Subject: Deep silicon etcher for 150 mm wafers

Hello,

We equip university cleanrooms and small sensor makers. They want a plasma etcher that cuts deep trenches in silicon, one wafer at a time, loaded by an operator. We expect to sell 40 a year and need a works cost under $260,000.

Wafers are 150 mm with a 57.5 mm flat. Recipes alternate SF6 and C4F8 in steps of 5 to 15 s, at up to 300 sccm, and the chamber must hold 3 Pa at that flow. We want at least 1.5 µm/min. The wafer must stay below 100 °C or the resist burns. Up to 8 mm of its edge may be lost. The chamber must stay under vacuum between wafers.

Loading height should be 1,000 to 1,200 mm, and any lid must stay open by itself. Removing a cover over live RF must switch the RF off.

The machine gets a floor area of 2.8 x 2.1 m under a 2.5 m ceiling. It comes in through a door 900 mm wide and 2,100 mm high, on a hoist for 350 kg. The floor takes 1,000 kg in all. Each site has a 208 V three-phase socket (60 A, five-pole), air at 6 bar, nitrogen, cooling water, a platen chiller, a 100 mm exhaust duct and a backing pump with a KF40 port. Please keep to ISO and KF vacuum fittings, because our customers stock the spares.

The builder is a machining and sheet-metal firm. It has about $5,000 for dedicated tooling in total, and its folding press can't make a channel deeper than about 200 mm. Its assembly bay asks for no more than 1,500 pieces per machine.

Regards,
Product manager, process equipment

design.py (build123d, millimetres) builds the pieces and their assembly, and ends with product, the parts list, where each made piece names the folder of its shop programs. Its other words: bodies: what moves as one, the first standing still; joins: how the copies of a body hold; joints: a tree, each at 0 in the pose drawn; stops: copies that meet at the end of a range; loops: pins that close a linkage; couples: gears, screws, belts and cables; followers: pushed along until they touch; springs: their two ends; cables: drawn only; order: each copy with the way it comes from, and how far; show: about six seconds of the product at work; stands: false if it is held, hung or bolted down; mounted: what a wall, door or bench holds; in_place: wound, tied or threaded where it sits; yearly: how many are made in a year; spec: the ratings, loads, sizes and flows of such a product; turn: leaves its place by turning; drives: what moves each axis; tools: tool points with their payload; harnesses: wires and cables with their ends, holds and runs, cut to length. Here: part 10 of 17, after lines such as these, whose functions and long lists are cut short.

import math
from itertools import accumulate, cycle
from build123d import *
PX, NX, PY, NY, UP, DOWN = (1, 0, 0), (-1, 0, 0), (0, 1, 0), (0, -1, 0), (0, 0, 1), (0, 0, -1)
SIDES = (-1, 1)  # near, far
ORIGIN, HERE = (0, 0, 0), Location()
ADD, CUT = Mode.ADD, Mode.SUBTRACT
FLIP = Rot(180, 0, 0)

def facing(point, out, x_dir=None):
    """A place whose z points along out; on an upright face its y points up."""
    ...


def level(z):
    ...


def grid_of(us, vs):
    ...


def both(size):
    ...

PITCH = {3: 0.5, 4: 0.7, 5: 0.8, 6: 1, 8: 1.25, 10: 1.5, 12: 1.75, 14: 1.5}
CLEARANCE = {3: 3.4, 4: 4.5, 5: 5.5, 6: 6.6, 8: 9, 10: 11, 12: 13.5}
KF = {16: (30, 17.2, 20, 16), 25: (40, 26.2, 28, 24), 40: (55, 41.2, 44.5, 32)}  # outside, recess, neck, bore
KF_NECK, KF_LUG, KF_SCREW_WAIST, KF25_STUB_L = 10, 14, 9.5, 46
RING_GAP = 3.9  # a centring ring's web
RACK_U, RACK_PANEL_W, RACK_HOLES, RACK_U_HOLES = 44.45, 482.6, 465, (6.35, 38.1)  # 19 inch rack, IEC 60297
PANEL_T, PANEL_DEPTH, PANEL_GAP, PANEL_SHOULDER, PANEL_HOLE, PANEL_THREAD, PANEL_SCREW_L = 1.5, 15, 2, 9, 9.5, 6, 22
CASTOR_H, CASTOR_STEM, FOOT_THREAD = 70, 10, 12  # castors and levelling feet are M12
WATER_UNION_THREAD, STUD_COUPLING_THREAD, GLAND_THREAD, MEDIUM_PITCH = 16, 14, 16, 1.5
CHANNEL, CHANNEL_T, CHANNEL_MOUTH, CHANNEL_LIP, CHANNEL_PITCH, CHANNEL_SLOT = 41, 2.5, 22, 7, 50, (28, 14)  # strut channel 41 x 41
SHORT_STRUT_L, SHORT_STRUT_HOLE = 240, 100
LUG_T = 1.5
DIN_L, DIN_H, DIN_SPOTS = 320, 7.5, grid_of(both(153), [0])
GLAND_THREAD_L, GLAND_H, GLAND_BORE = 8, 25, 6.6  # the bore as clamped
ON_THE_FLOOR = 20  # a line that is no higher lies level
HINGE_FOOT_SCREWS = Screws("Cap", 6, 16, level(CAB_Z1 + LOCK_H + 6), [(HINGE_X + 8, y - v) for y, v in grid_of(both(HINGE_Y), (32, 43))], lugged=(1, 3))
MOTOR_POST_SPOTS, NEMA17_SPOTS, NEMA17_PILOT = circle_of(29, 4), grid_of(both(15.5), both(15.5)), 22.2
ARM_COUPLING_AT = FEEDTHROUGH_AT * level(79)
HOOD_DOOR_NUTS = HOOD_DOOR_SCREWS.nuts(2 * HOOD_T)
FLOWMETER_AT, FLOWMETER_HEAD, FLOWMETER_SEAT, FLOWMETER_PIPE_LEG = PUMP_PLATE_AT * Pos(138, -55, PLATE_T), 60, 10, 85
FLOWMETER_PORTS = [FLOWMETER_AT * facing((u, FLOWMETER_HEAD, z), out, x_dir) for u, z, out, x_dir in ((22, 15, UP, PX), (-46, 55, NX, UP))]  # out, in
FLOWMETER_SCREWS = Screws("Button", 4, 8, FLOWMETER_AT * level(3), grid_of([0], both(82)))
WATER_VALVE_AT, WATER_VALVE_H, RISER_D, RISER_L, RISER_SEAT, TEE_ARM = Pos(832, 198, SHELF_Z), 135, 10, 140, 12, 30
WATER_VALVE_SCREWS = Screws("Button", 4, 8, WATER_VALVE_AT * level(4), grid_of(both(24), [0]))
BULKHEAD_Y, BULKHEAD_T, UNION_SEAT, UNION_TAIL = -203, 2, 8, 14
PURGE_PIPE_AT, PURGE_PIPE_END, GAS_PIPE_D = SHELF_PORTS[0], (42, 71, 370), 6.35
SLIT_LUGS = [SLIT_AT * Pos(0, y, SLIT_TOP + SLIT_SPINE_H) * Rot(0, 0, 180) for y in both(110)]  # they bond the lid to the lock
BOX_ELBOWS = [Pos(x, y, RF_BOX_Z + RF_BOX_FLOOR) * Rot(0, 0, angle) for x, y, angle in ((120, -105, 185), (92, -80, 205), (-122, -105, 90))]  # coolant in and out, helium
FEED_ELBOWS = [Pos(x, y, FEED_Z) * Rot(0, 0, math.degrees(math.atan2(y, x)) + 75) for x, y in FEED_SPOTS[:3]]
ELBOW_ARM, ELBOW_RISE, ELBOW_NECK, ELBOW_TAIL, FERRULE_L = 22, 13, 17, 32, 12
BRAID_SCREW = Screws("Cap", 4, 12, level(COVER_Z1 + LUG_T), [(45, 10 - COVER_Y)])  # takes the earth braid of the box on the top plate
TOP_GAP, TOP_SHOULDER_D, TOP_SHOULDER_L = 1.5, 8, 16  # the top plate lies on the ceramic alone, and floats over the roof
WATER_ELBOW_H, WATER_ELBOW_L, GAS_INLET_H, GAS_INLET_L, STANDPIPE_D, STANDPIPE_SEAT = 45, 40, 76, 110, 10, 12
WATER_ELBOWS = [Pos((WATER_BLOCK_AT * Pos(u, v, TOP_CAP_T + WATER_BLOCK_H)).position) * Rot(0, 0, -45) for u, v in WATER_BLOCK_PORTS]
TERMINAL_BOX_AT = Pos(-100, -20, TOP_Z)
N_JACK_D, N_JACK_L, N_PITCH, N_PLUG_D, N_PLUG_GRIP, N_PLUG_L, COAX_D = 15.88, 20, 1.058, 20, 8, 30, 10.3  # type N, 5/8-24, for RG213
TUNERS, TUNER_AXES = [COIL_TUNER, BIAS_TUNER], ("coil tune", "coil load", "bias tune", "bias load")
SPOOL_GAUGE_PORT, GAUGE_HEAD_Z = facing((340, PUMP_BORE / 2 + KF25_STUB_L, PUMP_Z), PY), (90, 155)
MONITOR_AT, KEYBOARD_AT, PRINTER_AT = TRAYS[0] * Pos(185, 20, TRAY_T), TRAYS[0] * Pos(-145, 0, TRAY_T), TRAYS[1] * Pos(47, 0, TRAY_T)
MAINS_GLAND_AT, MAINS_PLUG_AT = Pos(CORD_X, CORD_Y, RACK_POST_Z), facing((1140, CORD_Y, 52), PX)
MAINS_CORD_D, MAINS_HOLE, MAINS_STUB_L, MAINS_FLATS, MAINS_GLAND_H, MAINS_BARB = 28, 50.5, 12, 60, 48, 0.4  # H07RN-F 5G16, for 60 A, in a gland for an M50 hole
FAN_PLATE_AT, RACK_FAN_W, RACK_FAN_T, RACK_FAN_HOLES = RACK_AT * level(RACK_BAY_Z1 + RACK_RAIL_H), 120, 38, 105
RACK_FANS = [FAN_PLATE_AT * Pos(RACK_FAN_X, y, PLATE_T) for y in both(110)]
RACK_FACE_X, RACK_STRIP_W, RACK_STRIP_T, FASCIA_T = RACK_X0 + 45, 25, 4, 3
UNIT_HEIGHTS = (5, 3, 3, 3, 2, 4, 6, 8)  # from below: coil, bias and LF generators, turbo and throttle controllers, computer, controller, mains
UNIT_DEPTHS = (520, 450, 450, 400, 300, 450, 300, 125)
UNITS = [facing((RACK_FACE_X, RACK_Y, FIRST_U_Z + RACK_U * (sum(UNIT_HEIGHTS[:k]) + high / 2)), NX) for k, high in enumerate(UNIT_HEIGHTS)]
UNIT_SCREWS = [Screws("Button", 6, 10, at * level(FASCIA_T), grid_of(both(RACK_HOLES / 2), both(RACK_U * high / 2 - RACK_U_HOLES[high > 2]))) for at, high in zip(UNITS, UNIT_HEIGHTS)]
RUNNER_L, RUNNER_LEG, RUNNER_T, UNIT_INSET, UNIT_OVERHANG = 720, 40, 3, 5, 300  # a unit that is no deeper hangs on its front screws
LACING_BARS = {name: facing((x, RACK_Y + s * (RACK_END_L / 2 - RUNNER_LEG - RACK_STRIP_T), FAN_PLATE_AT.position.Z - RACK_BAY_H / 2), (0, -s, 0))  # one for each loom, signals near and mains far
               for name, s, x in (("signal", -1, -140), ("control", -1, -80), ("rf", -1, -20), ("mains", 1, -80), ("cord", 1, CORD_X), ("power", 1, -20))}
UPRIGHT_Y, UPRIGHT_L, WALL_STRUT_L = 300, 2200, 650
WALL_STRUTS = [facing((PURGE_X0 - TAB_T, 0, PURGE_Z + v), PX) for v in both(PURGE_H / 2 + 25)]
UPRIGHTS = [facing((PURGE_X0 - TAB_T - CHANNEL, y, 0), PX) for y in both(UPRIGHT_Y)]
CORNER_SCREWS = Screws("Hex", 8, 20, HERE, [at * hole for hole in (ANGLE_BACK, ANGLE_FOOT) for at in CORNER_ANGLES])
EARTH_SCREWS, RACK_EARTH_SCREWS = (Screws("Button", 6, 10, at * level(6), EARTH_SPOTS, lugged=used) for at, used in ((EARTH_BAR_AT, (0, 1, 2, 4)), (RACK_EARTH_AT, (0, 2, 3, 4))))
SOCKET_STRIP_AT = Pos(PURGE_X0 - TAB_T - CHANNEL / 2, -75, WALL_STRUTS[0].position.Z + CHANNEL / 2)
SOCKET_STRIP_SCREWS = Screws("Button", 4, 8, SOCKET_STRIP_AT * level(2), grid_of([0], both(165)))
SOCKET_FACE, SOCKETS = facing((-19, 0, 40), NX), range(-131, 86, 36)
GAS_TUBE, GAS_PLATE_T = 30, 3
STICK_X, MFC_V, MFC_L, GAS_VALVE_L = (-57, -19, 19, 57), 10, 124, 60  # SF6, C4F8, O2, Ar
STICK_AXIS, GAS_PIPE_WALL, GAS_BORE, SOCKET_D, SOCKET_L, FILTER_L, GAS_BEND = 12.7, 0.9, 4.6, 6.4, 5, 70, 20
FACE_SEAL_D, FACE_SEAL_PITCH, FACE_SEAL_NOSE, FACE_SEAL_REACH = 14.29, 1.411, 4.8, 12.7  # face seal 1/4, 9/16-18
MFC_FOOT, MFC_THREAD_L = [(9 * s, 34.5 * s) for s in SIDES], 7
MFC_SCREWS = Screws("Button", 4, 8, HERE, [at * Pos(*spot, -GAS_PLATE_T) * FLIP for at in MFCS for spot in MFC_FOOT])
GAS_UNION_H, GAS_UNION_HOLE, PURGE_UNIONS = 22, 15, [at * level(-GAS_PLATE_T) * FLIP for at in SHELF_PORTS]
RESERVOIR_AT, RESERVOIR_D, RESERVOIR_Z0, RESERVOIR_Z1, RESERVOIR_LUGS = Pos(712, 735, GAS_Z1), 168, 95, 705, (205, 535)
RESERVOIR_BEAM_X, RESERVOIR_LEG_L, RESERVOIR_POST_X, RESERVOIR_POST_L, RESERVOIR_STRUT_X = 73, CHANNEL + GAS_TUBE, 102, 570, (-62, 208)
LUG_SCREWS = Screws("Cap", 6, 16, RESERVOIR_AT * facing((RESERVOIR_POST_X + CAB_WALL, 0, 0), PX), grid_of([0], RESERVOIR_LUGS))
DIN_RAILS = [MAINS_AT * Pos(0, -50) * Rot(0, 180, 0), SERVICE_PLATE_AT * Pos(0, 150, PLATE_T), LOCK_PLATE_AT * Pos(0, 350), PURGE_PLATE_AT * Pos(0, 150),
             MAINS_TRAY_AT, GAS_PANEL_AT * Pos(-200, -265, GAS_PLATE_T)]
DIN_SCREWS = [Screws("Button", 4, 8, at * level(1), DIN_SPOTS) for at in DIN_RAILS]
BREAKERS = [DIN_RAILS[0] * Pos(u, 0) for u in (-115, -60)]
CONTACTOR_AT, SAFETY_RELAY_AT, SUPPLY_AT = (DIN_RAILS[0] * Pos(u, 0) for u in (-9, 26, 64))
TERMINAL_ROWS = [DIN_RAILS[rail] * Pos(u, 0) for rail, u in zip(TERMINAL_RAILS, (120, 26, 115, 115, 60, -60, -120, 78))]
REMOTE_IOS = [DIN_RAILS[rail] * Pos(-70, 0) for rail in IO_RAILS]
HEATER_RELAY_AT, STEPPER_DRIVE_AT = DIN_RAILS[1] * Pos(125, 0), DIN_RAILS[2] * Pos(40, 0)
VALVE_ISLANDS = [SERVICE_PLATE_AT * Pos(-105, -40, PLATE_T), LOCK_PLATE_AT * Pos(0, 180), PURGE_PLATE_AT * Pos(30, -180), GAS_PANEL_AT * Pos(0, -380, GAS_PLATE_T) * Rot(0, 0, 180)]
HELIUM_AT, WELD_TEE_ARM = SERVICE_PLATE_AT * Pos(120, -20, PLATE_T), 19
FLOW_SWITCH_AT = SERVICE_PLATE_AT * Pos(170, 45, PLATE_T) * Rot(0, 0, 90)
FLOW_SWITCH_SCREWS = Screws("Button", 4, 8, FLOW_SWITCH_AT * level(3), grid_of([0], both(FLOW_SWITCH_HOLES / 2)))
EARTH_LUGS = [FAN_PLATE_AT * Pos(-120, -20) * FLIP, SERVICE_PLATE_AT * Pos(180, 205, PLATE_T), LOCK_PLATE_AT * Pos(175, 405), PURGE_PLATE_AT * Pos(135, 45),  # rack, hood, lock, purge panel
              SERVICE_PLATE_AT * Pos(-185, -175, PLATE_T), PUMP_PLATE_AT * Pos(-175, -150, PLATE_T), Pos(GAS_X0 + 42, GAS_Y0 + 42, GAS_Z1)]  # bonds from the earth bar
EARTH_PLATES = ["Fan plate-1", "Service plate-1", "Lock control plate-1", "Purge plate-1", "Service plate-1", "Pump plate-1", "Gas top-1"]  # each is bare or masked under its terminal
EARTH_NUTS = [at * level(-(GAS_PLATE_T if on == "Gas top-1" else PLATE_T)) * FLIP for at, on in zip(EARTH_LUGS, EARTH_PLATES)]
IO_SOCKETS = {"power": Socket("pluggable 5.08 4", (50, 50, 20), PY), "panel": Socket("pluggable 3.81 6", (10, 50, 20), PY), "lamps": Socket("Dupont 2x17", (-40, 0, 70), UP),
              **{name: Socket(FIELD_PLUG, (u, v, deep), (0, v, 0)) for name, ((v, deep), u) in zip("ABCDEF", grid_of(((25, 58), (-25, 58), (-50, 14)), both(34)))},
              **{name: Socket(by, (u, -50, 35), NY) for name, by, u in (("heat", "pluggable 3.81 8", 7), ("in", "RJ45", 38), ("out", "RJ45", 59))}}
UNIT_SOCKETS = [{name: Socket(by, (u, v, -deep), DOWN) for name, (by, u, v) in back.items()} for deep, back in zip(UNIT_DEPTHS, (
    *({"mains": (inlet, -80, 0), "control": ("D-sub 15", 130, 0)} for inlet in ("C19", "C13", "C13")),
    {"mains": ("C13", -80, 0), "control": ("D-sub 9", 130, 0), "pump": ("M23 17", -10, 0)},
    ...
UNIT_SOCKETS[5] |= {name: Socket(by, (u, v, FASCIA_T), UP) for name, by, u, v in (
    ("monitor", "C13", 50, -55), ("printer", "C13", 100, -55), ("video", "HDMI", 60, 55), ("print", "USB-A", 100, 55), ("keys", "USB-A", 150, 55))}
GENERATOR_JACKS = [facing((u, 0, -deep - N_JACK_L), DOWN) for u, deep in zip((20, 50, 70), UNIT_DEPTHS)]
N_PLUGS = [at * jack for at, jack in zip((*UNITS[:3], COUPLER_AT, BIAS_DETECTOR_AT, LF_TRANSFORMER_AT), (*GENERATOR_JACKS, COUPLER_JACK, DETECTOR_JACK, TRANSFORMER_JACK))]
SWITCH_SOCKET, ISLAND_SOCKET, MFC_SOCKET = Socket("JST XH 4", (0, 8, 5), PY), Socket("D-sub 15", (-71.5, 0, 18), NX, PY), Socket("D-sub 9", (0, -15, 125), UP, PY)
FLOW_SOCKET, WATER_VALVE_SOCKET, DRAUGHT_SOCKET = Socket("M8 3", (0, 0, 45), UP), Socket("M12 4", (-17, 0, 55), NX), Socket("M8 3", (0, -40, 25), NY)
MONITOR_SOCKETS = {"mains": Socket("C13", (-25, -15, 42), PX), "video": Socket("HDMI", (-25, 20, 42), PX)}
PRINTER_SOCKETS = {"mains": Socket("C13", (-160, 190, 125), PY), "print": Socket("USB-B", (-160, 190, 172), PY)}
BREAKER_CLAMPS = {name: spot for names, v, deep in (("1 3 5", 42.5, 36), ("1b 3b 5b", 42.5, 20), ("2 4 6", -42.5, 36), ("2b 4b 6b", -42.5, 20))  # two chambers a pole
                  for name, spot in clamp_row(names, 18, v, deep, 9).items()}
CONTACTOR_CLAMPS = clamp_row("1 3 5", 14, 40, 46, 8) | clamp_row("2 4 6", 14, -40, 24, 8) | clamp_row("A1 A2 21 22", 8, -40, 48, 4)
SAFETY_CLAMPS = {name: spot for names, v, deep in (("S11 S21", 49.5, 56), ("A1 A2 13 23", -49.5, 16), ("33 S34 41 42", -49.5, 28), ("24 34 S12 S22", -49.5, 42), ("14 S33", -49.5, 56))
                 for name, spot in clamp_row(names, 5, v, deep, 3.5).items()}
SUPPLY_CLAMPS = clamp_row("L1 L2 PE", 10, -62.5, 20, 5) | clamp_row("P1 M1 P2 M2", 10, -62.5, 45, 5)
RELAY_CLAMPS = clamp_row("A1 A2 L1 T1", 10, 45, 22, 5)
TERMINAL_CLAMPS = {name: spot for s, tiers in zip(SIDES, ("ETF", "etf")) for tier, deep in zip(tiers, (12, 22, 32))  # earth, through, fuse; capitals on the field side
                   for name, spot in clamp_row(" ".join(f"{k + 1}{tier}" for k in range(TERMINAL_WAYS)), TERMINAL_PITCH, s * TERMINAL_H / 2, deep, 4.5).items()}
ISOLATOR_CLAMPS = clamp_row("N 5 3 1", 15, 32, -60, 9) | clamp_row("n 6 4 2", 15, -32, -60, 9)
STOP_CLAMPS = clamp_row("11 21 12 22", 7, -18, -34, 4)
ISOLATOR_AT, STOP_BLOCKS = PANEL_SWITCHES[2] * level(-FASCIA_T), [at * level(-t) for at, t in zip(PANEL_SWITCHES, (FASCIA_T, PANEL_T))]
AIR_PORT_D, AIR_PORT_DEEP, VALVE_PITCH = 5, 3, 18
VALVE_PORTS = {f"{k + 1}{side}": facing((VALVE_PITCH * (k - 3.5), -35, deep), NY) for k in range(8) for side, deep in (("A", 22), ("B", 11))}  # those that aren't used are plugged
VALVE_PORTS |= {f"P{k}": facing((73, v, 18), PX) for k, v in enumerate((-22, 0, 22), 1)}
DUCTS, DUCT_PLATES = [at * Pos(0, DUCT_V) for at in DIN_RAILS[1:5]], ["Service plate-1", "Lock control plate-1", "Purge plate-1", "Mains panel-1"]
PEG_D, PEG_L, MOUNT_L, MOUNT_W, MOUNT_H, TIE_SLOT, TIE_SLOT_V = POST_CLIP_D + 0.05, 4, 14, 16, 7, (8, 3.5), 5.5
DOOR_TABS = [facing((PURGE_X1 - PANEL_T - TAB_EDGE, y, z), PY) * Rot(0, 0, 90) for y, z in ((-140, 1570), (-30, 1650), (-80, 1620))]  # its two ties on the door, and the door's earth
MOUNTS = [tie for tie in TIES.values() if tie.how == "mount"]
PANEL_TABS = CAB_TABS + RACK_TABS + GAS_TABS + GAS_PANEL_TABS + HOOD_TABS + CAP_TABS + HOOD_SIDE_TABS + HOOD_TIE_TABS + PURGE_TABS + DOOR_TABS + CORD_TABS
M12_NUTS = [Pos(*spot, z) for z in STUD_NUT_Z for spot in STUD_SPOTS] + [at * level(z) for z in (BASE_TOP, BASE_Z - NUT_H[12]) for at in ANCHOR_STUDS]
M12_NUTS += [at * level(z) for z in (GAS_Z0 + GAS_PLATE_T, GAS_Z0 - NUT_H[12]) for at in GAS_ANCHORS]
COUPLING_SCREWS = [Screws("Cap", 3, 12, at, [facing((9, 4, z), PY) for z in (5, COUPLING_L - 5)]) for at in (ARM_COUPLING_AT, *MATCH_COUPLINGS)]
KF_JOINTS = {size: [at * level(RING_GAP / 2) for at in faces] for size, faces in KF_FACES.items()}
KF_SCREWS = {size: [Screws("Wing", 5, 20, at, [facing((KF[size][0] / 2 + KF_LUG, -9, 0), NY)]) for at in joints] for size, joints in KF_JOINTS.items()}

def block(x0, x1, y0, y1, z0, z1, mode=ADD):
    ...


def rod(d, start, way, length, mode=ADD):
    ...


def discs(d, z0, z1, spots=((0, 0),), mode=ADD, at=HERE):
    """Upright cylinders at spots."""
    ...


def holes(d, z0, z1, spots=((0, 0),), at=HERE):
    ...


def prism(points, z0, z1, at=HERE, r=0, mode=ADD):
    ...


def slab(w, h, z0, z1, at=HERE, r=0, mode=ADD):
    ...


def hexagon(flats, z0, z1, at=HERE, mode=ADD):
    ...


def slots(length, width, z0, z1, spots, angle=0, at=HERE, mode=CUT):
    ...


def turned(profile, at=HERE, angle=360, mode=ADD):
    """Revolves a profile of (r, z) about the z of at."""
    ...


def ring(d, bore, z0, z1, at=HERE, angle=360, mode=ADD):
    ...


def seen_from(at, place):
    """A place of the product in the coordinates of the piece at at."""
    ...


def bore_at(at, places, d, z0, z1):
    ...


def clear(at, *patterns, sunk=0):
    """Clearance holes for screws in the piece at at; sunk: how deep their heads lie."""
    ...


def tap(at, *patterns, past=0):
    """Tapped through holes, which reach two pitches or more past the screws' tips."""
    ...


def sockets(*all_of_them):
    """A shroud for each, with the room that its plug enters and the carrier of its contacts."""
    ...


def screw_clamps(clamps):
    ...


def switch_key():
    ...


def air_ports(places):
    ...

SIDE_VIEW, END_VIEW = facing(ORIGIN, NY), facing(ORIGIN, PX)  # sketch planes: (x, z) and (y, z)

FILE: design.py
def make_flowmeter():
    with BuildPart() as meter:
        slab(32, 180, 0, 3, r=3)
        for v in both(FLOWMETER_HEAD):
            slab(30, 24, 3, 32, Pos(0, v), 2)
        for u in both(13.5):  # cheeks
            slab(3, 2 * FLOWMETER_HEAD, 3, 28, Pos(u, 0))
        rod(16, (0, -50, 17), PY, 100)
        discs(18, 32, 74, [(0, FLOWMETER_HEAD)])  # needle valve
        block(13, 29, FLOWMETER_HEAD - 7, FLOWMETER_HEAD + 7, 4, 14)
        for at, tail in zip(FLOWMETER_PORTS, (4, 40)):  # compression fittings
            discs(9, -tail, 0, at=seen_from(FLOWMETER_AT, at))
            hexagon(12, 0, FLOWMETER_SEAT, seen_from(FLOWMETER_AT, at))
        bore_at(FLOWMETER_AT, FLOWMETER_PORTS, GAS_PIPE_D, 0, FLOWMETER_SEAT)
        clear(FLOWMETER_AT, FLOWMETER_SCREWS)
    return meter.part


def make_water_valve():
    with BuildPart() as body:
        slab(60, 24, 0, 4, r=3)
        slab(28, 40, 4, 30, r=3)
        rod(18, (0, -38, 16), PY, 76)
        slab(34, 32, 30, 68, r=3)  # coil
        block(17, 21, -13, 13, 36, 62)  # plug
        hexagon(15, 68, 105)
        hexagon(19, 105, WATER_VALVE_H)  # bypass port
        holes(RISER_D, WATER_VALVE_H - RISER_SEAT, WATER_VALVE_H)
        clear(WATER_VALVE_AT, WATER_VALVE_SCREWS)
        sockets(WATER_VALVE_SOCKET)
    return body.part


def make_water_tee():
    with BuildPart() as tee:
        slab(15, 15, -7.5, 7.5, r=2)
        for arm in (facing(ORIGIN, out) for out in (PX, NX, DOWN)):
            discs(14, 0, TEE_ARM, at=arm)
            hexagon(19, TEE_ARM - 14, TEE_ARM, arm)
            holes(RISER_D, TEE_ARM - RISER_SEAT, TEE_ARM, at=arm)
        rod(RISER_D - 2, (-TEE_ARM, 0, 0), PX, 2 * TEE_ARM, CUT)
        holes(RISER_D - 3, -TEE_ARM, 0)
        ring(RISER_D, RISER_D - 2, 0, RISER_L, level(RISER_SEAT - TEE_ARM - RISER_L))
    return tee.part


def make_flow_switch():
    with BuildPart() as switch:
        slab(24, 60, 0, 3, r=3)
        slab(60, 30, 3, 33, r=3)
        hexagon(19, -45, 45, facing((0, 0, 18), PX))
        slab(36, 14, 33, 45, r=2)  # contact
        clear(FLOW_SWITCH_AT, FLOW_SWITCH_SCREWS)
        sockets(FLOW_SOCKET)
    return switch.part


def make_purge_valve():
    with BuildPart() as valve:
        hexagon(13, -14, 4)
        slab(22, 26, 4, 26, r=2)
        turned([(0, 0), (10, 0), (10, 45), (16, 45), (16, 60), (22, 60), (22, 92), (0, 92)], facing((0, 0, 15), (-2, -3, 2)))
        holes(GAS_PIPE_D, -14, 0)
    return valve.part


def make_flow_controller():
    with BuildPart() as controller:
        slab(28.5, 76, 0, 2 * STICK_AXIS)
        slab(26, 74, 2 * STICK_AXIS, 125, r=3)
        for s in SIDES:
            tip = facing((0, s * MFC_L / 2, STICK_AXIS), (0, -s, 0))
            discs(12.2, 0, FACE_SEAL_NOSE, at=tip)
            discs(FACE_SEAL_D, FACE_SEAL_NOSE, 15.7, at=tip)
            hexagon(19, 15.7, 24, tip)
        rod(GAS_BORE, (0, -MFC_L / 2, STICK_AXIS), PY, MFC_L, CUT)
        holes(MFC_SCREWS.d, 0, MFC_THREAD_L, MFC_FOOT)
        sockets(MFC_SOCKET)
    return controller.part


def make_gas_valve():
    bead = facing((0, -GAS_VALVE_L / 2, STICK_AXIS), PY)
    with BuildPart() as valve:
        slab(27, 27, 1.5, 27)
        discs(34, 27, 80)
        discs(9, 0, GAS_VALVE_L, at=bead)
        hexagon(19, -FACE_SEAL_REACH, 8, bead)  # union nut
        holes(FACE_SEAL_D, -FACE_SEAL_REACH, 0, at=bead)
        holes(GAS_BORE, 0, GAS_VALVE_L, at=bead)
        holes(SOCKET_D, GAS_VALVE_L - SOCKET_L, GAS_VALVE_L, at=bead)
    return valve.part


def make_weld_tee():
    with BuildPart() as tee:
        Box(11, 11, 11)
        for d, mode in ((GAS_PIPE_D, ADD), (GAS_BORE, CUT)):
            rod(d, (0, -WELD_TEE_ARM, 0), PY, 2 * WELD_TEE_ARM, mode)
            rod(d, ORIGIN, UP, WELD_TEE_ARM, mode)
    return tee.part


def make_gas_union():
    with BuildPart() as bulkhead:
        discs(9, -UNION_TAIL, 0)
        hexagon(19, -GAS_PLATE_T - 5, -GAS_PLATE_T)
        discs(FACE_SEAL_D, -GAS_PLATE_T, GAS_UNION_H - FACE_SEAL_NOSE)
        discs(12.2, 0, GAS_UNION_H)
        holes(GAS_BORE, -UNION_TAIL, GAS_UNION_H)
        holes(SOCKET_D, -UNION_TAIL, SOCKET_L - UNION_TAIL)
    return bulkhead.part


def make_valve_island():
    with BuildPart() as island:
        slab(180, 50, 0, 4, r=3)
        slab(146, 70, 4, 28, r=2)
        for k in range(8):
            slab(15, 64, 28, 62, Pos(VALVE_PITCH * (k - 3.5), 0), 1)
        holes(CLEARANCE[4], 0, 4, grid_of(both(82), [0]))
        sockets(ISLAND_SOCKET)
        air_ports(VALVE_PORTS.values())
    return island.part


def make_din_rail():
    with BuildPart() as rail:  # 35 x 7.5
        right = [(13.5, 0), (13.5, DIN_H - 1), (17.5, DIN_H - 1), (17.5, DIN_H), (12.5, DIN_H), (12.5, 1)]
        prism(right + [(-u, v) for u, v in reversed(right)], *both(DIN_L / 2), END_VIEW)
        holes(CLEARANCE[4], 0, 1, DIN_SPOTS)
    return rail.part


def make_din_unit(w, h, deep, clamps=None, plugs=None):
    with BuildPart() as unit:
        slab(w, h, 3, 0.65 * deep)
        slab(w, h / 2, 3, deep)
        slab(w, 27.2, 3, DIN_H, mode=CUT)
        slab(w, 35, DIN_H - 1, DIN_H, mode=CUT)
        screw_clamps(clamps or {})
        sockets(*(plugs or {}).values())
    return unit.part


def make_rack_unit(index):
    high, deep = RACK_U * UNIT_HEIGHTS[index], UNIT_DEPTHS[index]
    with BuildPart() as unit:
        slab(RACK_PANEL_W, high - 0.8, 0, FASCIA_T, r=2)
        slab(440, high - 2 * UNIT_INSET, -deep, 0)
        for u in both(205):  # handles
            block(u - 4, u + 4, -30, 30, FASCIA_T, 35)
            block(u - 4, u + 4, -22, 22, FASCIA_T, 27, CUT)
        slab(130, 36, FASCIA_T - 1, FASCIA_T, Pos(-80, 0), 2, CUT)  # display
        discs(16, FASCIA_T, 12, grid_of((40, 80, 120), [0]))
        clear(UNITS[index], UNIT_SCREWS[index])
        sockets(*UNIT_SOCKETS[index].values())
        for jack in GENERATOR_JACKS[index:index + 1]:
            discs(N_JACK_D, -N_JACK_L, 0, at=jack)
    return unit.part


def make_stop_button():
    with BuildPart() as button:
        turned([(0, -14), (11, -14), (11, 0), (15, 0), (15, 8), (10, 8), (10, 16), (20, 16), (20, 24), (14, 30), (0, 31)])
        switch_key()
    return button.part


def make_isolator_handle():
    with BuildPart() as handle:
        discs(22, -14, 0)
        slab(64, 64, 0, 8, r=5)
        discs(50, 8, 18)
        slab(12, 56, 18, 36, r=4)
        switch_key()
    return handle.part


def make_switch_block(w, deep, clamps):
    with BuildPart() as switch:
        slab(w, w, -deep, 0, r=3)
        holes(22, -14, 0)
        screw_clamps(clamps)
    return switch.part


def make_monitor():
    screen = facing((-8, 0, 205), (-3, 0, 2), NY)
    with BuildPart() as monitor:
        slab(350, 320, -34, 0, screen * Pos(0, 5))
        fillet(monitor.edges(), 10)
        slab(326, 270, -52, -34, screen * Pos(0, 10), 12)
        slab(310, 250, -2, 0, screen * Pos(0, 8), mode=CUT)
        for s in SIDES:  # vents
            slots(10, 4, -3, 0, grid_of([-43 * s], range(-100, 125, 10)), at=screen * facing((-s * 163, 0, 0), (-s, 0, 0), (0, 0, s)))
        slab(170, 220, 0, 12, r=30)
        block(-60, -25, -35, 35, 12, 100)
        sockets(*MONITOR_SOCKETS.values())
    return monitor.part


def make_keyboard():
    with BuildPart() as keyboard:
        slab(150, 380, 0, 16, r=6)
        for k in range(5):
            slab(17, 350, 16, 24, Pos(22 * k - 44, 0), 2)
    return keyboard.part


def make_printer():
    with BuildPart() as printer:
        slab(370, 380, 0, 150, r=4)
        slab(370, 380, 150, 198, r=4)
        for s in SIDES:  # end cheeks, each with its stepped cap, catch and foot
            slab(24, 368, 0, 182, Pos(s * 196, 0), 3)
            slab(16, 356, 35, 170, Pos(s * 215, 0), 3)
            slab(26, 376, 0, 42, Pos(s * 215, 0), 3)
            slots(60, 5, 172, 190, grid_of([s * 215], (78, 138)), 90, SIDE_VIEW)
            slab(12, 16, 180, 190, SIDE_VIEW * Pos(s * 215, 22), mode=CUT)
        for k in range(8):  # ribs, with a gable over the first and the last two fields
            u0, u1 = 45 * k - 178, 45 * k - 137
            rise = {0: 1, 1: -1, 6: 1, 7: -1}.get(k)
            foot, peak = (u0, u1)[::rise or 1]
            fields = [[(foot, 158), (peak, 182), (peak, 194), (foot, 194)], [(foot + 2 * rise, 154), (peak, 154), (peak, 177)]] if rise else [[(u0, 154), (u1, 154), (u1, 194), (u0, 194)]]
            for field in fields:
                prism(field, 180, 190, SIDE_VIEW, mode=CUT)
        block(-172, 172, -190, -172, 12, 142, CUT)  # the chassis lies back between the mouldings
        for s in SIDES:  # lugs with their screws
            prism([(s * 174, 76), (s * 174, 112), (s * 148, 98), (s * 148, 90)], 172, 186, SIDE_VIEW)
            discs(9, 186, 189, [(s * 162, 94)], at=SIDE_VIEW)
        slab(60, 36, 172, 173, SIDE_VIEW * Pos(108, 84), 2)  # rating plate
        slots(16, 5, 178, 190, grid_of([-196], range(90, 150, 10)), at=SIDE_VIEW)
        slab(12, 110, 180, 190, SIDE_VIEW * Pos(196, 110), mode=CUT)
        block(180, 484, -180, -85, 191, 198)  # paper tray, with its rims and its end stop
        block(190, 481, -177, -88, 194, 198, CUT)
        block(481, 484, -180, -85, 198, 250)
        sockets(*PRINTER_SOCKETS.values())
    return printer.part


def strut_channel(x0, x1, slotted, at=HERE):
    """It runs along x with its lips on z = 0, and has slots in its back."""
    half, lip, t = CHANNEL / 2, CHANNEL_MOUTH / 2, CHANNEL_T
    right = [(half, -CHANNEL), (half, 0), (lip, 0), (lip, -CHANNEL_LIP), (lip + t, -CHANNEL_LIP), (lip + t, -t), (half - t, -t), (half - t, t - CHANNEL)]
    prism(right + [(-u, v) for u, v in reversed(right)], x0, x1, at * END_VIEW)
    slots(*CHANNEL_SLOT, -CHANNEL, t - CHANNEL, grid_of(slotted, [0]), at=at)


def make_short_strut():
    with BuildPart() as strut:
        strut_channel(*both(SHORT_STRUT_L / 2), range(-75, 76, CHANNEL_PITCH))
        holes(CLEARANCE[8], -CHANNEL, 0, grid_of(both(SHORT_STRUT_HOLE), [0]))
    return strut.part


def make_channel_nut():
    with BuildPart() as nut:
        slab(35, 19, 0, 8, r=4)
        holes(8, 0, 8)
    return nut.part

def make_wall_strut():
    with BuildPart() as strut:
        strut_channel(*both(WALL_STRUT_L / 2), range(-225, 226, CHANNEL_PITCH))
        holes(CLEARANCE[8], -CHANNEL, 0, grid_of(both(UPRIGHT_Y), [0]))
        clear(WALL_STRUTS[1], CORNER_SCREWS)
        tap(WALL_STRUTS[0], SOCKET_STRIP_SCREWS)
    return strut.part


def make_upright_strut():
    with BuildPart() as strut:
        strut_channel(0, UPRIGHT_L, range(CHANNEL_PITCH // 2, UPRIGHT_L, CHANNEL_PITCH), Rot(0, 0, 90))
        for at in UPRIGHTS:
            clear(at, CORNER_SCREWS)
    return strut.part


def make_socket_strip():
    with BuildPart() as sockets:
        slab(30, 350, 0, 2, r=3)
        slab(38, 310, 2, 68, r=3)
        holes(33, -1, 0, grid_of(SOCKETS, [0]), SOCKET_FACE)
        slots(8, 2, -10, 0, [(u + 4, v) for u, v in grid_of(SOCKETS, both(6.35))], at=SOCKET_FACE)  # NEMA 5-15R
        holes(5, -10, 0, [(u - 8, 0) for u in SOCKETS], SOCKET_FACE)
        ring(44, 36, 0, 3, SOCKET_FACE * Pos(129, 0))  # the switch in its bezel
        slab(14, 24, 0, 5, SOCKET_FACE * Pos(129, 0), 2)
        clear(SOCKET_STRIP_AT, SOCKET_STRIP_SCREWS)
    return sockets.part


def make_lamp():
    with BuildPart() as lamp:
        turned([(0, 0), (2.9, 0), (2.9, 1), (2.5, 1), (2.5, 6.1), (1.8, 7.9), (0, 8.6)])
        for x in both(1.25):
            slab(0.5, 0.5, -4, 0, Pos(x, 0))
    return lamp.part


def make_gland():
    with BuildPart() as gland:
        discs(GLAND_THREAD, -GLAND_THREAD_L, GLAND_H)
        hexagon(19, 0, 3.5)
        discs(21.2, 5.5, 20)
        holes(GLAND_BORE, -GLAND_THREAD_L, GLAND_H)
    return gland.part


def make_reservoir():
    with BuildPart() as vessel:
        discs(RESERVOIR_D, RESERVOIR_Z0, RESERVOIR_Z1)
        fillet(vessel.edges().filter_by(GeomType.CIRCLE), 45)
        discs(36, RESERVOIR_Z0 - 16, RESERVOIR_Z0)
        for z in (RESERVOIR_Z0 + 48, RESERVOIR_Z1 - 48):  # the heads' weld seams
            discs(RESERVOIR_D + 2, z - 2, z + 2)
        rod(32, (0, 0, 355), PX, RESERVOIR_D / 2 + 10)  # plugged boss
        for z in RESERVOIR_LUGS:
            block(RESERVOIR_D / 2 - 10, RESERVOIR_POST_X, -15, 15, z - 18, z + 18)
        tap(RESERVOIR_AT, LUG_SCREWS)
    return vessel.part


# ======== Words for the product's description

STEEL, SHEET, GALVANISED, STAINLESS, CLEAN_STEEL = "mild steel S235", "steel DC01", "galvanised steel DX51D", "stainless steel 304", "stainless steel 316L"
ALLOY, FOLDING_ALLOY, ALUMINA = "aluminium 6061-T6", "aluminium 5052-H32", "ceramic Al2O3"
GREY, BEIGE, PALE, FASCIA, BLACK = "#949291 paint", "#c6c0b8 paint", "#bfbfb2 paint", "#55565a paint", "black paint"
BARE, HARD_ANODISED, ZINC = "aluminium", "dark grey anodised aluminium", "zinc steel"
GOLD, OCHRE, BRONZE = "#a3854c anodised aluminium", "#7d6540 anodised aluminium", "#453b29 anodised aluminium"
WHITE, BLACK_PLASTIC, RAIL_GREY, PEEK_TAN = "white plastic", "black plastic", "light grey plastic", "#b59a78 plastic"
SHEATH, WATER_HOSE, COOLANT_HOSE, CHILLER_HOSE = "black rubber", "#ddd5b8 plastic", "#aeb6c4 plastic", "#8f8d80 rubber"

DOOR_HINGE = "concealed weld-on lift-off hinge with stop, 120 degrees, pin 5"
GAS_SPRING = "friction gas spring 6/14, stroke 71, 140 N, holds 100 N either way, ball sockets"  # two give 31 N m on the shut lid's 32, and 18 on the open lid's 22
ANGLE_VALVE = "pneumatic angle valve KF25, normally closed, with position switch"
FEEDTHROUGH = "ferrofluid rotary feedthrough, shaft 12, bolted flange with pilot 18"
GEAR_MOTOR = "NEMA 17 stepper 0.36 N m with encoder and planetary gearbox 20:1, 24 V 1.7 A"
SLIT_CYLINDER = "compact air cylinder 32 x 77, 415 N pulling at 6 bar, with two reed switches"
LIFT_CYLINDER = "tandem air cylinder 32 x 100, through rod 12 with stroke stop, piloted check and speed valves in its ports, 829 N at 6 bar"
PIN_CYLINDER = "guided round air cylinder 16 x 32 with stroke stop, 120 N at 6 bar, with two reed switches on bands"
CAPACITOR = "variable vacuum capacitor, 10 turns: 25 to 250 pF 15 kV as tune, 100 to 1500 pF 4 kV as load"  # two types under one outline
THROTTLE = "throttling gate valve ISO-F160 with stepper and lead screw, 24 V"
TURBO = "magnetically levitated turbo pump 1000 l/s, ISO-K200, KF40, 800 W"
STOP_BUTTON, ISOLATOR = "emergency stop button 40, two break contacts", "lockable isolator 3-pole 63 A with neutral terminal"
CAM_LOCK = "quarter-turn lock with slotted insert"
SCREW_STANDARDS = {"Cap": "ISO4762", "Button": "ISO7380", "Hex": "ISO4017", "Set": "ISO4026"}


def made(folder, material, finish):
    return {"folder": folder, "material": material, "finish": finish}


def bought(name, finish, grams, *threads, **more):
    return {"bought": name, "finish": finish, "grams": grams} | ({"threads": threads} if threads else {}) | more


def male(d, z0, z1, pitch=None, spot=(0, 0)):
    return {"male": True, "d": d, "pitch": pitch or PITCH[d], "from": [*spot, z0], "to": [*spot, z1]}


def female(*sizes, **more):
    return male(*sizes, **more) | {"male": False}


def point(at, x=0, y=0, z=0):
    return [round(v, 4) for v in (at * Pos(x, y, z)).position]


def way(at, local=UP):
    return [round(b - a, 4) + 0.0 for a, b in zip(point(at), point(at, *local))]


def tapped(at, screws, grip, end=None):
    """The threads that a pattern of screws finds in the piece at at, behind grip of other pieces."""
    places = [seen_from(at, place) for place in screws.places]
    return [female(screws.d, 0, 0) | {"from": point(place, z=-grip), "to": point(place, z=-(end or screws.length + 1))} for place in places]


def face_seal(kind, tip, inward):
    """The thread of a face seal on a gas stick's axis, from the bead at tip."""
    return kind(FACE_SEAL_D, 0, 0, FACE_SEAL_PITCH) | {end: [0, tip + inward * depth, STICK_AXIS] for end, depth in (("from", FACE_SEAL_REACH), ("to", FACE_SEAL_NOSE))}


def n_thread(jack):
    return male(N_JACK_D, 0, 0, N_PITCH) | {"from": point(jack, z=-N_PLUG_GRIP - 2), "to": point(jack)}


def o_ring(seal):
    if not seal.h:
        return {"bought": f"ORING {seal.w - seal.cord:g}x{seal.cord}", "material": "rubber FKM"}
    around = 2 * (seal.w + seal.h) - (8 - 2 * math.pi) * seal.r
    return bought(f"FKM O-ring {round(around / math.pi - seal.cord)} x {seal.cord}", "black rubber", round(0.0015 * around * seal.cord**2, 1), material="rubber FKM")


def screw_piece(screws):
    size = f"M{screws.d}x{screws.length}"
    if screws.head == "Shoulder":
        return bought(f"shoulder screw {TOP_SHOULDER_D} x {TOP_SHOULDER_L}, M{screws.d}, ISO 7379", "stainless", 13, male(screws.d, -TOP_SHOULDER_L, -screws.length))
    if screws.head == "Wing":
        return bought(f"captive wing screw {size}", ZINC, 10, male(screws.d, -KF_SCREW_WAIST, -screws.length))
    if screws.head == "Panel":
        return bought(f"slotted panel shoulder screw {size}, shoulder {PANEL_SHOULDER} x {PANEL_DEPTH}", "chrome", 12, male(screws.d, -PANEL_DEPTH, -screws.length))
    if screws.head == "Button" and screws.vented:  # they face the plasma, which must find no steel
        return {"bought": f"ISO7380 {size} vented, aluminium, hard anodised", "material": ALLOY, "finish": HARD_ANODISED}
    return {"bought": f"{SCREW_STANDARDS[screws.head]} {size}" + " vented" * screws.vented, "finish": screws.finish}


def copies(name, first, last=None):
    """Name-1 to Name-first, or Name-first to Name-last."""
    return [f"{name}-{k}" for k in (range(first, last + 1) if last else range(1, first + 1))]


def pick(name, *numbers):
    return [f"{name}-{k}" for k in numbers]


def listed(*names):
    return [name for item in names for name in ([item] if isinstance(item, str) else getattr(item, "copies", item))]


def joined(how, some, others):
    """Joins each of some to one of others, which are taken in turn."""
    others = listed(others)
    return [[name, others[k % len(others)], how] for k, name in enumerate(listed(some))]


def tabs(places):
    """The panel tabs that lie at these places."""
    return [f"Panel tab-{k}" for k, at in enumerate(PANEL_TABS, 1) if any(at is place for place in places)]


def tabs_on(places, *rails):
    """Welds the tabs of each opening to its lower and its upper rail."""
    count = len(places) // len(rails)
    return [join for k, pair in enumerate(rails) for join in joined("weld", tabs(places[count * k:count * (k + 1)]), pair)]


def put(side, travel, *names):
    return {"put": listed(*names), "from": list(side), "travel": travel}


def steer(names, *moves):
    """A step of several straight moves, given from the place outward."""
    return {"put": listed(names), "path": [list(move) for move in moves]}


def each(side, travel, *names):
    return [put(side, travel, item) for item in names]


def along_z(places, travel, *rows):
    """Steps for copies that come in along the z of their places; a negative travel brings them from behind."""
    sides = {}
    for at, *names in zip(places, *rows):
        sides.setdefault(tuple(way(at, UP if travel > 0 else DOWN)), []).extend(names)
    return [put(side, abs(travel), names) for side, names in sides.items()]


def screw_in(*patterns, travel=0):
    return [step for screws in patterns for step in along_z(screws.places, travel or screws.length + 2, screws.copies)]


def singly(*steps):
    return [step | {"put": [name]} for step in steps for name in step["put"]]


def group(name, first, *steps):
    return {"group": name, "steps": [{"put": listed(first)}, *steps]}


def kf_joint(size, number, *names, travel=12, beyond=(), reach=0):
    """Centring ring, the second flange, the clamp's jaws and its screw; in a tight place the jaws come by further moves."""
    at, reach = KF_JOINTS[size][number - 1], reach or KF[size][0]
    sides = {f"KF{size} jaw-{number + k * len(KF_JOINTS[size])}": way(at, side) for k, side in enumerate((PY, NY))}
    jaws = [steer(name, [reach * v for v in side], *beyond) if beyond else put(side, reach, name) for name, side in sides.items()]
    return [put(way(at), 8, f"KF{size} ring-{number}"), put(way(at), travel, *names), *jaws, *screw_in(KF_SCREWS[size][number - 1])]


def bearings(*numbers):
    return pick("Bearing inner ring", *numbers) + pick("Bearing outer ring", *numbers)


def castors(first, last):
    return put(DOWN, CASTOR_STEM + 2, copies("Castor", first, last))


def feet(first, last):
    """Levelling feet with their lock nuts."""
    return each(DOWN, 100, copies("Nut M12", len(M12_NUTS) + first, len(M12_NUTS) + last), copies("Levelling foot", first, last))


def wiring_aids(*hosts, travel=2 * PEG_L):
    """Steps that push the ducts and tie mounts into these copies."""
    aids = [(at, f"Wiring duct-{k}") for k, (at, on) in enumerate(zip(DUCTS, DUCT_PLATES), 1) if on in hosts]
    aids += [(tie.at, f"Tie mount-{k}") for k, tie in enumerate(MOUNTS, 1) if tie.on in hosts]
    return along_z([at for at, _ in aids], travel, [name for _, name in aids])


def earth_nuts(host):
    return [put(way(at), 10, f"Clinch nut-{k}") for k, (at, on) in enumerate(zip(EARTH_NUTS, EARTH_PLATES), len(HOOD_DOOR_NUTS) + 1) if on == host]


def control_rail(number, *units):
    """A top-hat rail, filled from one end and then screwed to its plate."""
    name = f"rail {number}"
    return [group(name, f"Top-hat rail-{number}", *each(way(DIN_RAILS[number - 1], PX), DIN_L, *units)),
            put(way(DIN_RAILS[number - 1]), 20, f"@{name}"), *screw_in(DIN_SCREWS[number - 1])]


def tuner_groups(number):
    """The capacitors on their wall, and the motors on theirs."""
    tuner, pair = TUNERS[number - 1], (2 * number - 1, 2 * number)
    ahead, behind, motors = way(tuner.link_bar), way(tuner.link_bar, DOWN), [k + 1 for k in pair]
    return [group(f"capacitors {number}", f"Link bar-{number}", put(behind, 45, pick("Capacitor body", *pair), pick("Capacitor shaft", *pair)),
                  *screw_in(*tuner.capacitor_screws), put(ahead, 45, f"Capacitor wall-{number}"), *screw_in(tuner.bar_screws), put(ahead, 20, pick("Match coupling", *pair))),
            group(f"motors {number}", f"Motor wall-{number}", put(ahead, 30, pick("Gear motor case", *motors), pick("Gear motor shaft", *motors)), *screw_in(*tuner.motor_screws))]


def fit_tuner(number):
    tuner = TUNERS[number - 1]
    return [put(way(tuner.board), 20, f"@capacitors {number}"), put(way(tuner.link_bar), 30, f"@motors {number}"),
            *each(way(tuner.board), 20, copies("Board standoff", 4 * number - 3, 4 * number), f"Match board-{number}", f"Load earth strap-{number}"),
            *singly(*screw_in(tuner.wall_screws, tuner.board_screws, tuner.earth_screws, *COUPLING_SCREWS[2 * number - 1:2 * number + 1]))]


def joint(name, kind, on, moves, at, axis, span=None, **more):
    return {"name": name, "type": kind, "on": on, "moves": moves, "at": list(at), "axis": list(axis)} | ({"range": list(span)} if span else {}) | more


def stops(name, span, *between):
    return [{"joint": name, "at": end, "between": between} for end in span]


def drive(name, by, rated, peak, speed):
    return {"joint": name, "by": by, "rated": rated, "peak": peak, "speed": speed, "brake": False}


def line(d, finish, *points, last="frame", riding=1):
    """A hose through points; it passes a place along its z. Its last points may ride on another body."""
    spots = [p.position if isinstance(p, Location) else Vector(*p) for p in points]
    runs = [(b - a) / (b - a).length ** 2 for a, b in zip(spots, spots[1:])]
    ways = [a + b for a, b in zip(runs[:1] + runs, runs + runs[-1:])]  # along the circle through each point and its neighbours
    for k, (p, w) in enumerate(zip(points, ways)):
        if isinstance(p, Location):
            axis = Plane(p).z_dir
            ways[k] = axis if k == 0 or k < len(runs) and axis.dot(w) > 0 else -axis
        else:
            ways[k] = Vector(w.X, w.Y, w.Z * (spots[k].Z > ON_THE_FLOOR)).normalized()
    for end, inner in ((0, 1), (-1, -2)):
        if not isinstance(points[end], Location):  # a free end completes its arc
            chord = runs[end].normalized()
            ways[end] = 2 * chord.dot(ways[inner]) * chord - ways[inner]
    bodies = ["frame"] * (len(points) - riding) + [last] * riding
    return {"d": d, "finish": finish, "through": [[body, [round(v, 2) for v in p], [round(v, 3) for v in w]] for body, p, w in zip(bodies, spots, ways)]}


def port(at, spot, out):
    """Where a line leaves the piece at at, and which way."""
    return at * facing(spot, out)


def through(gland):
    """The straight way out through a gland."""
    return [gland * level(z) for z in (-GLAND_THREAD_L, GLAND_H)]


COUPLING_THREADS = tapped(ARM_COUPLING_AT, COUPLING_SCREWS[0], 4.5)
MOTOR_THREADS = [female(3, 0, -8, spot=spot) for spot in NEMA17_SPOTS]
MFC_THREADS = [female(MFC_SCREWS.d, 0, MFC_THREAD_L, spot=spot) for spot in MFC_FOOT] + [face_seal(male, -MFC_L / 2, 1)]
BOX_PORTS, FEED_PORTS = ([port(at, (ELBOW_ARM, 0, z), PX) for at in elbows] for elbows, z in ((BOX_ELBOWS, ELBOW_RISE), (FEED_ELBOWS, -ELBOW_RISE)))
WATER_PORTS = [port(at, (WATER_ELBOW_L, 0, WATER_ELBOW_H), PX) for at in WATER_ELBOWS]
GAS_VALVE_NUT = (0, -GAS_VALVE_L / 2 - FACE_SEAL_REACH, STICK_AXIS)


# ======== Wiring ========
# Mains 208 V, three-phase, 50 A: plug, cord of 5 x 16 mm2, gland, isolator Q0, two breakers of 20 A.
#   Q1, behind it the contactor K1, 16 A a phase: over X1 the coil generator, 10 A; over X1's fuses of 6.3 A the bias and low-frequency generators and the turbo controller, 4 A each,
#     and the pressure controller, 0.5 A; over X5's fuses of 6.3 A the hood's X8, with fuses of 2 A for each heater, 0.72 A, behind the relay K3, and for the socket strip with the tape, 0.5 A.
#   Q2, ahead of the contactor: the 24 V supply G1, 2.6 A, and over X5's fuses of 4 A the computer with monitor and printer, 1.5 A.
#   Earth: the cord's core goes to the rack's earth bar, and 16 mm2 from there to the bar on the struts, which bonds both stands and the gas cabinet. Each feeder's earth core goes to its
#     terminal row and on to the plate.
# 24 V, 20 A: US is always on; UA, for valves and motors, passes the safety relay K2. Each way is fused, and plug-in bridges carry the supplies along a terminal row.
#   X6: controller 2 A (fuse 4 A), two fans 0.3 A, K2, and K1's coil (1 A each), the hood's UA 4.2 A (6.3 A), the lock's UA 1.8 A (4 A). X7: the hood's US 3.1 A (6.3 A), the lock's US 0.6 A (2 A).
#   X2 in the hood feeds X4 in the purge panel (fuses 2 A), and X4 the gas cabinet. The remote I/O limits each output to what its lead bears.
#   The field bus runs from the controller to the lock, and to hood, purge panel and gas cabinet in turn.
# Both channels of the stop buttons S1 and S2 lie in series on K2, which drops K1 and UA; the controller resets it through K1's mirror contact.
# One contact of each of the eleven RF cover switches lies in the loop of the controller's interlock relay, which enables the generators; the hood's I/O passes it from plug to plug.
#   The other contact tells the match board, or the I/O, that a cover is off.
# RF, 13.56 MHz: detector, link bar, load capacitor to earth, tune capacitor, and then the source's coil to earth (1000 W), or the bias coil, the relay and the platen (300 W).
#   The relay's other contact gives the platen 380 kHz from the transformer. The boxes and the coax screens carry the return.
# Air: one valve works the helium and its dump in turn, so the helium is dumped into the pump line before the platen leaves the clamp ring.
DIN_COLOURS, SENSOR_COLOURS = "white brown green yellow grey pink blue red black violet", "brown blue black white"  # DIN 47100, IEC 60947-5-2
PHASES, EARTH, DC, DC_PAIR = "brown black grey", "green-yellow", "blue", "blue white-blue"
SUPPLY_CORD, MAINS_FEEDER = ("5x16 rubber cable", MAINS_CORD_D, f"{PHASES} blue {EARTH}"), ("5x1.5 cable", 8.8, f"{PHASES} blue {EARTH}")  # kind, diameter, cores
HEAVY_CORD, CORD, STRIP_CORD, LIGHT_CORD, HOT_LEAD = ((kind, d, f"brown blue {EARTH}") for kind, d in (
    ("3x2.5 cable", 8.5), ("3x1 cable", 6.3), ("3x1.5 grey cable", 7.5), ("3x0.75 grey cable", 5.7), ("3x0.75 silicone cable", 5.7)))
HOOD_FEEDER, LOCK_FEEDER = ("7x1.5 cable", 10, "black " * 6 + EARTH), ("8x0.75 cable", 8.7, "black " * 7 + EARTH)  # numbered cores
PURGE_FEEDER, DC_CABLE = ("4x0.75 cable", 6.4, "black " * 3 + EARTH), ("4x0.75 cable", 6.4, DIN_COLOURS)
BUS, COAX, TURBO_CABLE = ("black Cat5e screened cable", 6.4, ""), ("coax RG213", COAX_D, ""), ("17x0.5 screened cable", 12, "")
CONTROL_CABLE, ISLAND_CABLE = ("8x0.25 screened twisted-pair cable", GLAND_BORE, DIN_COLOURS), ("10x0.25 cable", 6.8, DIN_COLOURS)
SIGNAL_CABLE, MOTOR_CABLE, FINE_CABLE = ("5x0.25 screened cable", 5.7, DIN_COLOURS), ("4x0.25 screened cable", 5.3, DIN_COLOURS), ("4x0.14 screened cable", 4.4, DIN_COLOURS)
GAUGE_CABLE, GREY_GAUGE_CABLE = ("4x0.25 screened cable", 5.3, SENSOR_COLOURS), ("4x0.34 grey screened cable", 6.5, SENSOR_COLOURS)
SENSOR_CABLE, RED_CABLE, GLAND_CABLE = ("3x0.25 cable", 4.3, SENSOR_COLOURS), ("3x0.34 red silicone cable", 5, "brown black"), ("3x0.75 cable", 6, "black blue")
SENSOR_LEAD, SWITCH_LEAD, MOVING_LEAD, FAN_LEAD = ("3x0.14 cable", 3.5, SENSOR_COLOURS), ("2x0.14 cable", 3, SENSOR_COLOURS), ("2x0.14 robot cable", 3, SENSOR_COLOURS), ("2x0.25 cable", 4, "red black")
THERMOCOUPLE, USB, VIDEO = ("2x0.22 silicone thermocouple cable type K", 3, "green white"), ("grey USB cable", 4.5, ""), ("grey HDMI cable", 6, "")
BLACK_4, BLACK_6, BLUE_4, BLUE_6, BLUE_8, WHITE_6, GREY_10 = ((f"{colour} PU hose {d}x{bore}", d, "") for colour, d, bore in (
    ("black", 4, 2.5), ("black", 6, 4), ("blue", 4, 2.5), ("blue", 6, 4), ("blue", 8, 5), ("white", 6, 4), ("grey", 10, 6.5)))
CLAMPED = {  # an end such as "X1 1T 2T 1E" is a ferrule in each of these clamps
    "Q0": ("Isolator-1", ISOLATOR_AT, ISOLATOR_CLAMPS), "G1": ("Power supply-1", SUPPLY_AT, SUPPLY_CLAMPS),
    "K1": ("Contactor-1", CONTACTOR_AT, CONTACTOR_CLAMPS), "K2": ("Safety relay-1", SAFETY_RELAY_AT, SAFETY_CLAMPS), "K3": ("Heater relay-1", HEATER_RELAY_AT, RELAY_CLAMPS),
    **{f"{letter}{k}": (f"{piece}-{k}", at, clamps) for letter, piece, places, clamps in (
        ("Q", "Breaker", BREAKERS, BREAKER_CLAMPS), ("S", "Stop contacts", STOP_BLOCKS, STOP_CLAMPS), ("X", "Terminal row", TERMINAL_ROWS, TERMINAL_CLAMPS)) for k, at in enumerate(places, 1)},
}


def wire_end(by, on, at, **more):
    return {"by": by, "on": on, "at": point(at), "out": way(at), "row": way(at, PX)} | more


def plugged(on, at, socket, **more):
    return wire_end(socket.by, on, at * socket.mouth, **more)


def own_lead(on, at, spot, out):
    return wire_end("lead", on, port(at, spot, out), pitch=1)


def push_fit(on, at):
    return wire_end("fitting", on, at)


def ring_under(on, at, thread, out):
    """A ring terminal under the screw at at; its wire leaves along out."""
    return {"by": f"ring M{thread}", "on": on, "at": point(at), "out": list(out), "row": way(at)}


def jacket_end(at):
    return {"by": "strip", "at": point(at), "along": way(at)}


def inline_pair(name, spot, out, near, far):
    """An M12 pair where the harness near parts from the harness far."""
    return {f"{name} {half}": {"by": "M12 8", "at": list(spot), "out": [s * v for v in out], "mates": f"{other}.{name} {mate}", "fitted_in_place": s < 0}
            for s, half, mate, other in ((-1, "tail", "cable", far), (1, "cable", "tail", near))}


RACK_UNITS = {"coil": "Coil generator-1", "bias": "Bias generator-1", "LF": "LF generator-1", "turbo": "Turbo controller-1", "pressure": "Pressure controller-1",
              "computer": "Computer-1", "PLC": "Controller-1"}
ON_SITE = "Tape plug-1"  # the last step when all modules stand, before the covers go on
STATIONS, MARKED = ("hood", "lock", "purge", "gas"), "marker sleeves"
CORD_STRIP_AT, TAIL_STRIP = LACING_BARS["cord"] * facing((0, 560, MAINS_CORD_D / 2), PY), level(-GLAND_THREAD_L - 6.5) * FLIP
GAUGE_PLUG, VALVE_SWITCH, VALVE_AIR, STEM_AIR = level(RING_GAP + GAUGE_HEAD_Z[1] + 8), (-10, 0, 183), facing((10, 0, 158), UP), level(80)
ENDS = {
    # Rack and operator stand
    "wall plug": wire_end("screw", "Mains plug-1", MAINS_PLUG_AT * FLIP, pitch=1), "cord end": jacket_end(CORD_STRIP_AT),
    **{f"{unit} {name}": plugged(on, at, socket, keyed="marker sleeves, and each branch reaches its own socket")
       for (unit, on), at, back in zip(RACK_UNITS.items(), UNITS, UNIT_SOCKETS) for name, socket in back.items()},
    **{name: wire_end("N", on, at * level(N_PLUG_L), drawn=f"N plug-{k}", keyed=MARKED) for k, (at, (name, on)) in enumerate(zip(N_PLUGS, (
        ("coil RF", "Coil generator-1"), ("bias RF", "Bias generator-1"), ("LF RF", "LF generator-1"), ("source jack", "RF coupler-1"), ("bias jack", "Bias detector-1"), ("LF jack", "LF transformer-1"))), 1)},

    **{f"rack fan {k}": own_lead(f"Rack fan-{k}", at, (-RACK_FAN_W / 2, 20, 8), NX) for k, at in enumerate(RACK_FANS, 1)},
    **{f"monitor {name}": plugged("Monitor-1", MONITOR_AT, socket) for name, socket in MONITOR_SOCKETS.items()},
    **{f"printer {name}": plugged("Printer-1", PRINTER_AT, socket) for name, socket in PRINTER_SOCKETS.items()},
    "keyboard": own_lead("Keyboard-1", KEYBOARD_AT, (75, 100, 9), PX),
    # Earth
    **{f"rack bar {k + 1}": ring_under("Earth bar-2", RACK_EARTH_SCREWS.places[k], 6, out) for k, out in ((0, PY), (2, NY), (3, PY), (4, PX))},
    **{f"strut bar {k + 1}": ring_under("Earth bar-1", EARTH_SCREWS.places[k], 6, out) for k, out in ((0, DOWN), (1, NY), (2, PY), (4, (0, 0.8, 0.6)))},
    **{f"{name} stud": ring_under(on, at, 5, out) for on, at, (name, out) in zip(EARTH_PLATES, EARTH_LUGS, (
        ("rack", PY), ("hood", UP), ("lock", UP), ("purge", PY), ("stand", DOWN), ("pump", UP), ("gas", NY)))},
    "door stud": ring_under(tabs(DOOR_TABS)[2], DOOR_TABS[2], 6, DOWN),
    **{f"slit stud {k + 1}": ring_under("Slit lid-1", at, 5, NY) for k, at in enumerate(SLIT_LUGS)},
    **{f"hinge stud {k + 1}": ring_under(f"Lid hinge foot-{k + 1}", HINGE_FOOT_SCREWS.places[2 * k + 1], 6, NY) for k in range(2)},
    "braid": own_lead("Terminal box-1", TERMINAL_BOX_AT, (52, -39, 16), PX), "braid stud": ring_under("Near cover-1", BRAID_SCREW.places[0] * level(-LUG_T), 4, (0.28, -0.96, 0)),
    # Remote I/O and valve islands
    **{f"{station} {name}": plugged(f"Remote IO-{k}", at, socket, keyed="coding pins and marker sleeves", fitted_in_place=True)
       for k, (station, at) in enumerate(zip(STATIONS, REMOTE_IOS), 1) for name, socket in IO_SOCKETS.items()},
    **{f"{station} island": plugged(f"Valve island-{k}", at, ISLAND_SOCKET, exit=way(at)) for k, (station, at) in enumerate(zip(STATIONS, VALVE_ISLANDS), 1)},
    **{f"{station} {name}": push_fit(f"Valve island-{k}", at * spot) for k, (station, at) in enumerate(zip(STATIONS, VALVE_ISLANDS), 1) for name, spot in VALVE_PORTS.items()},
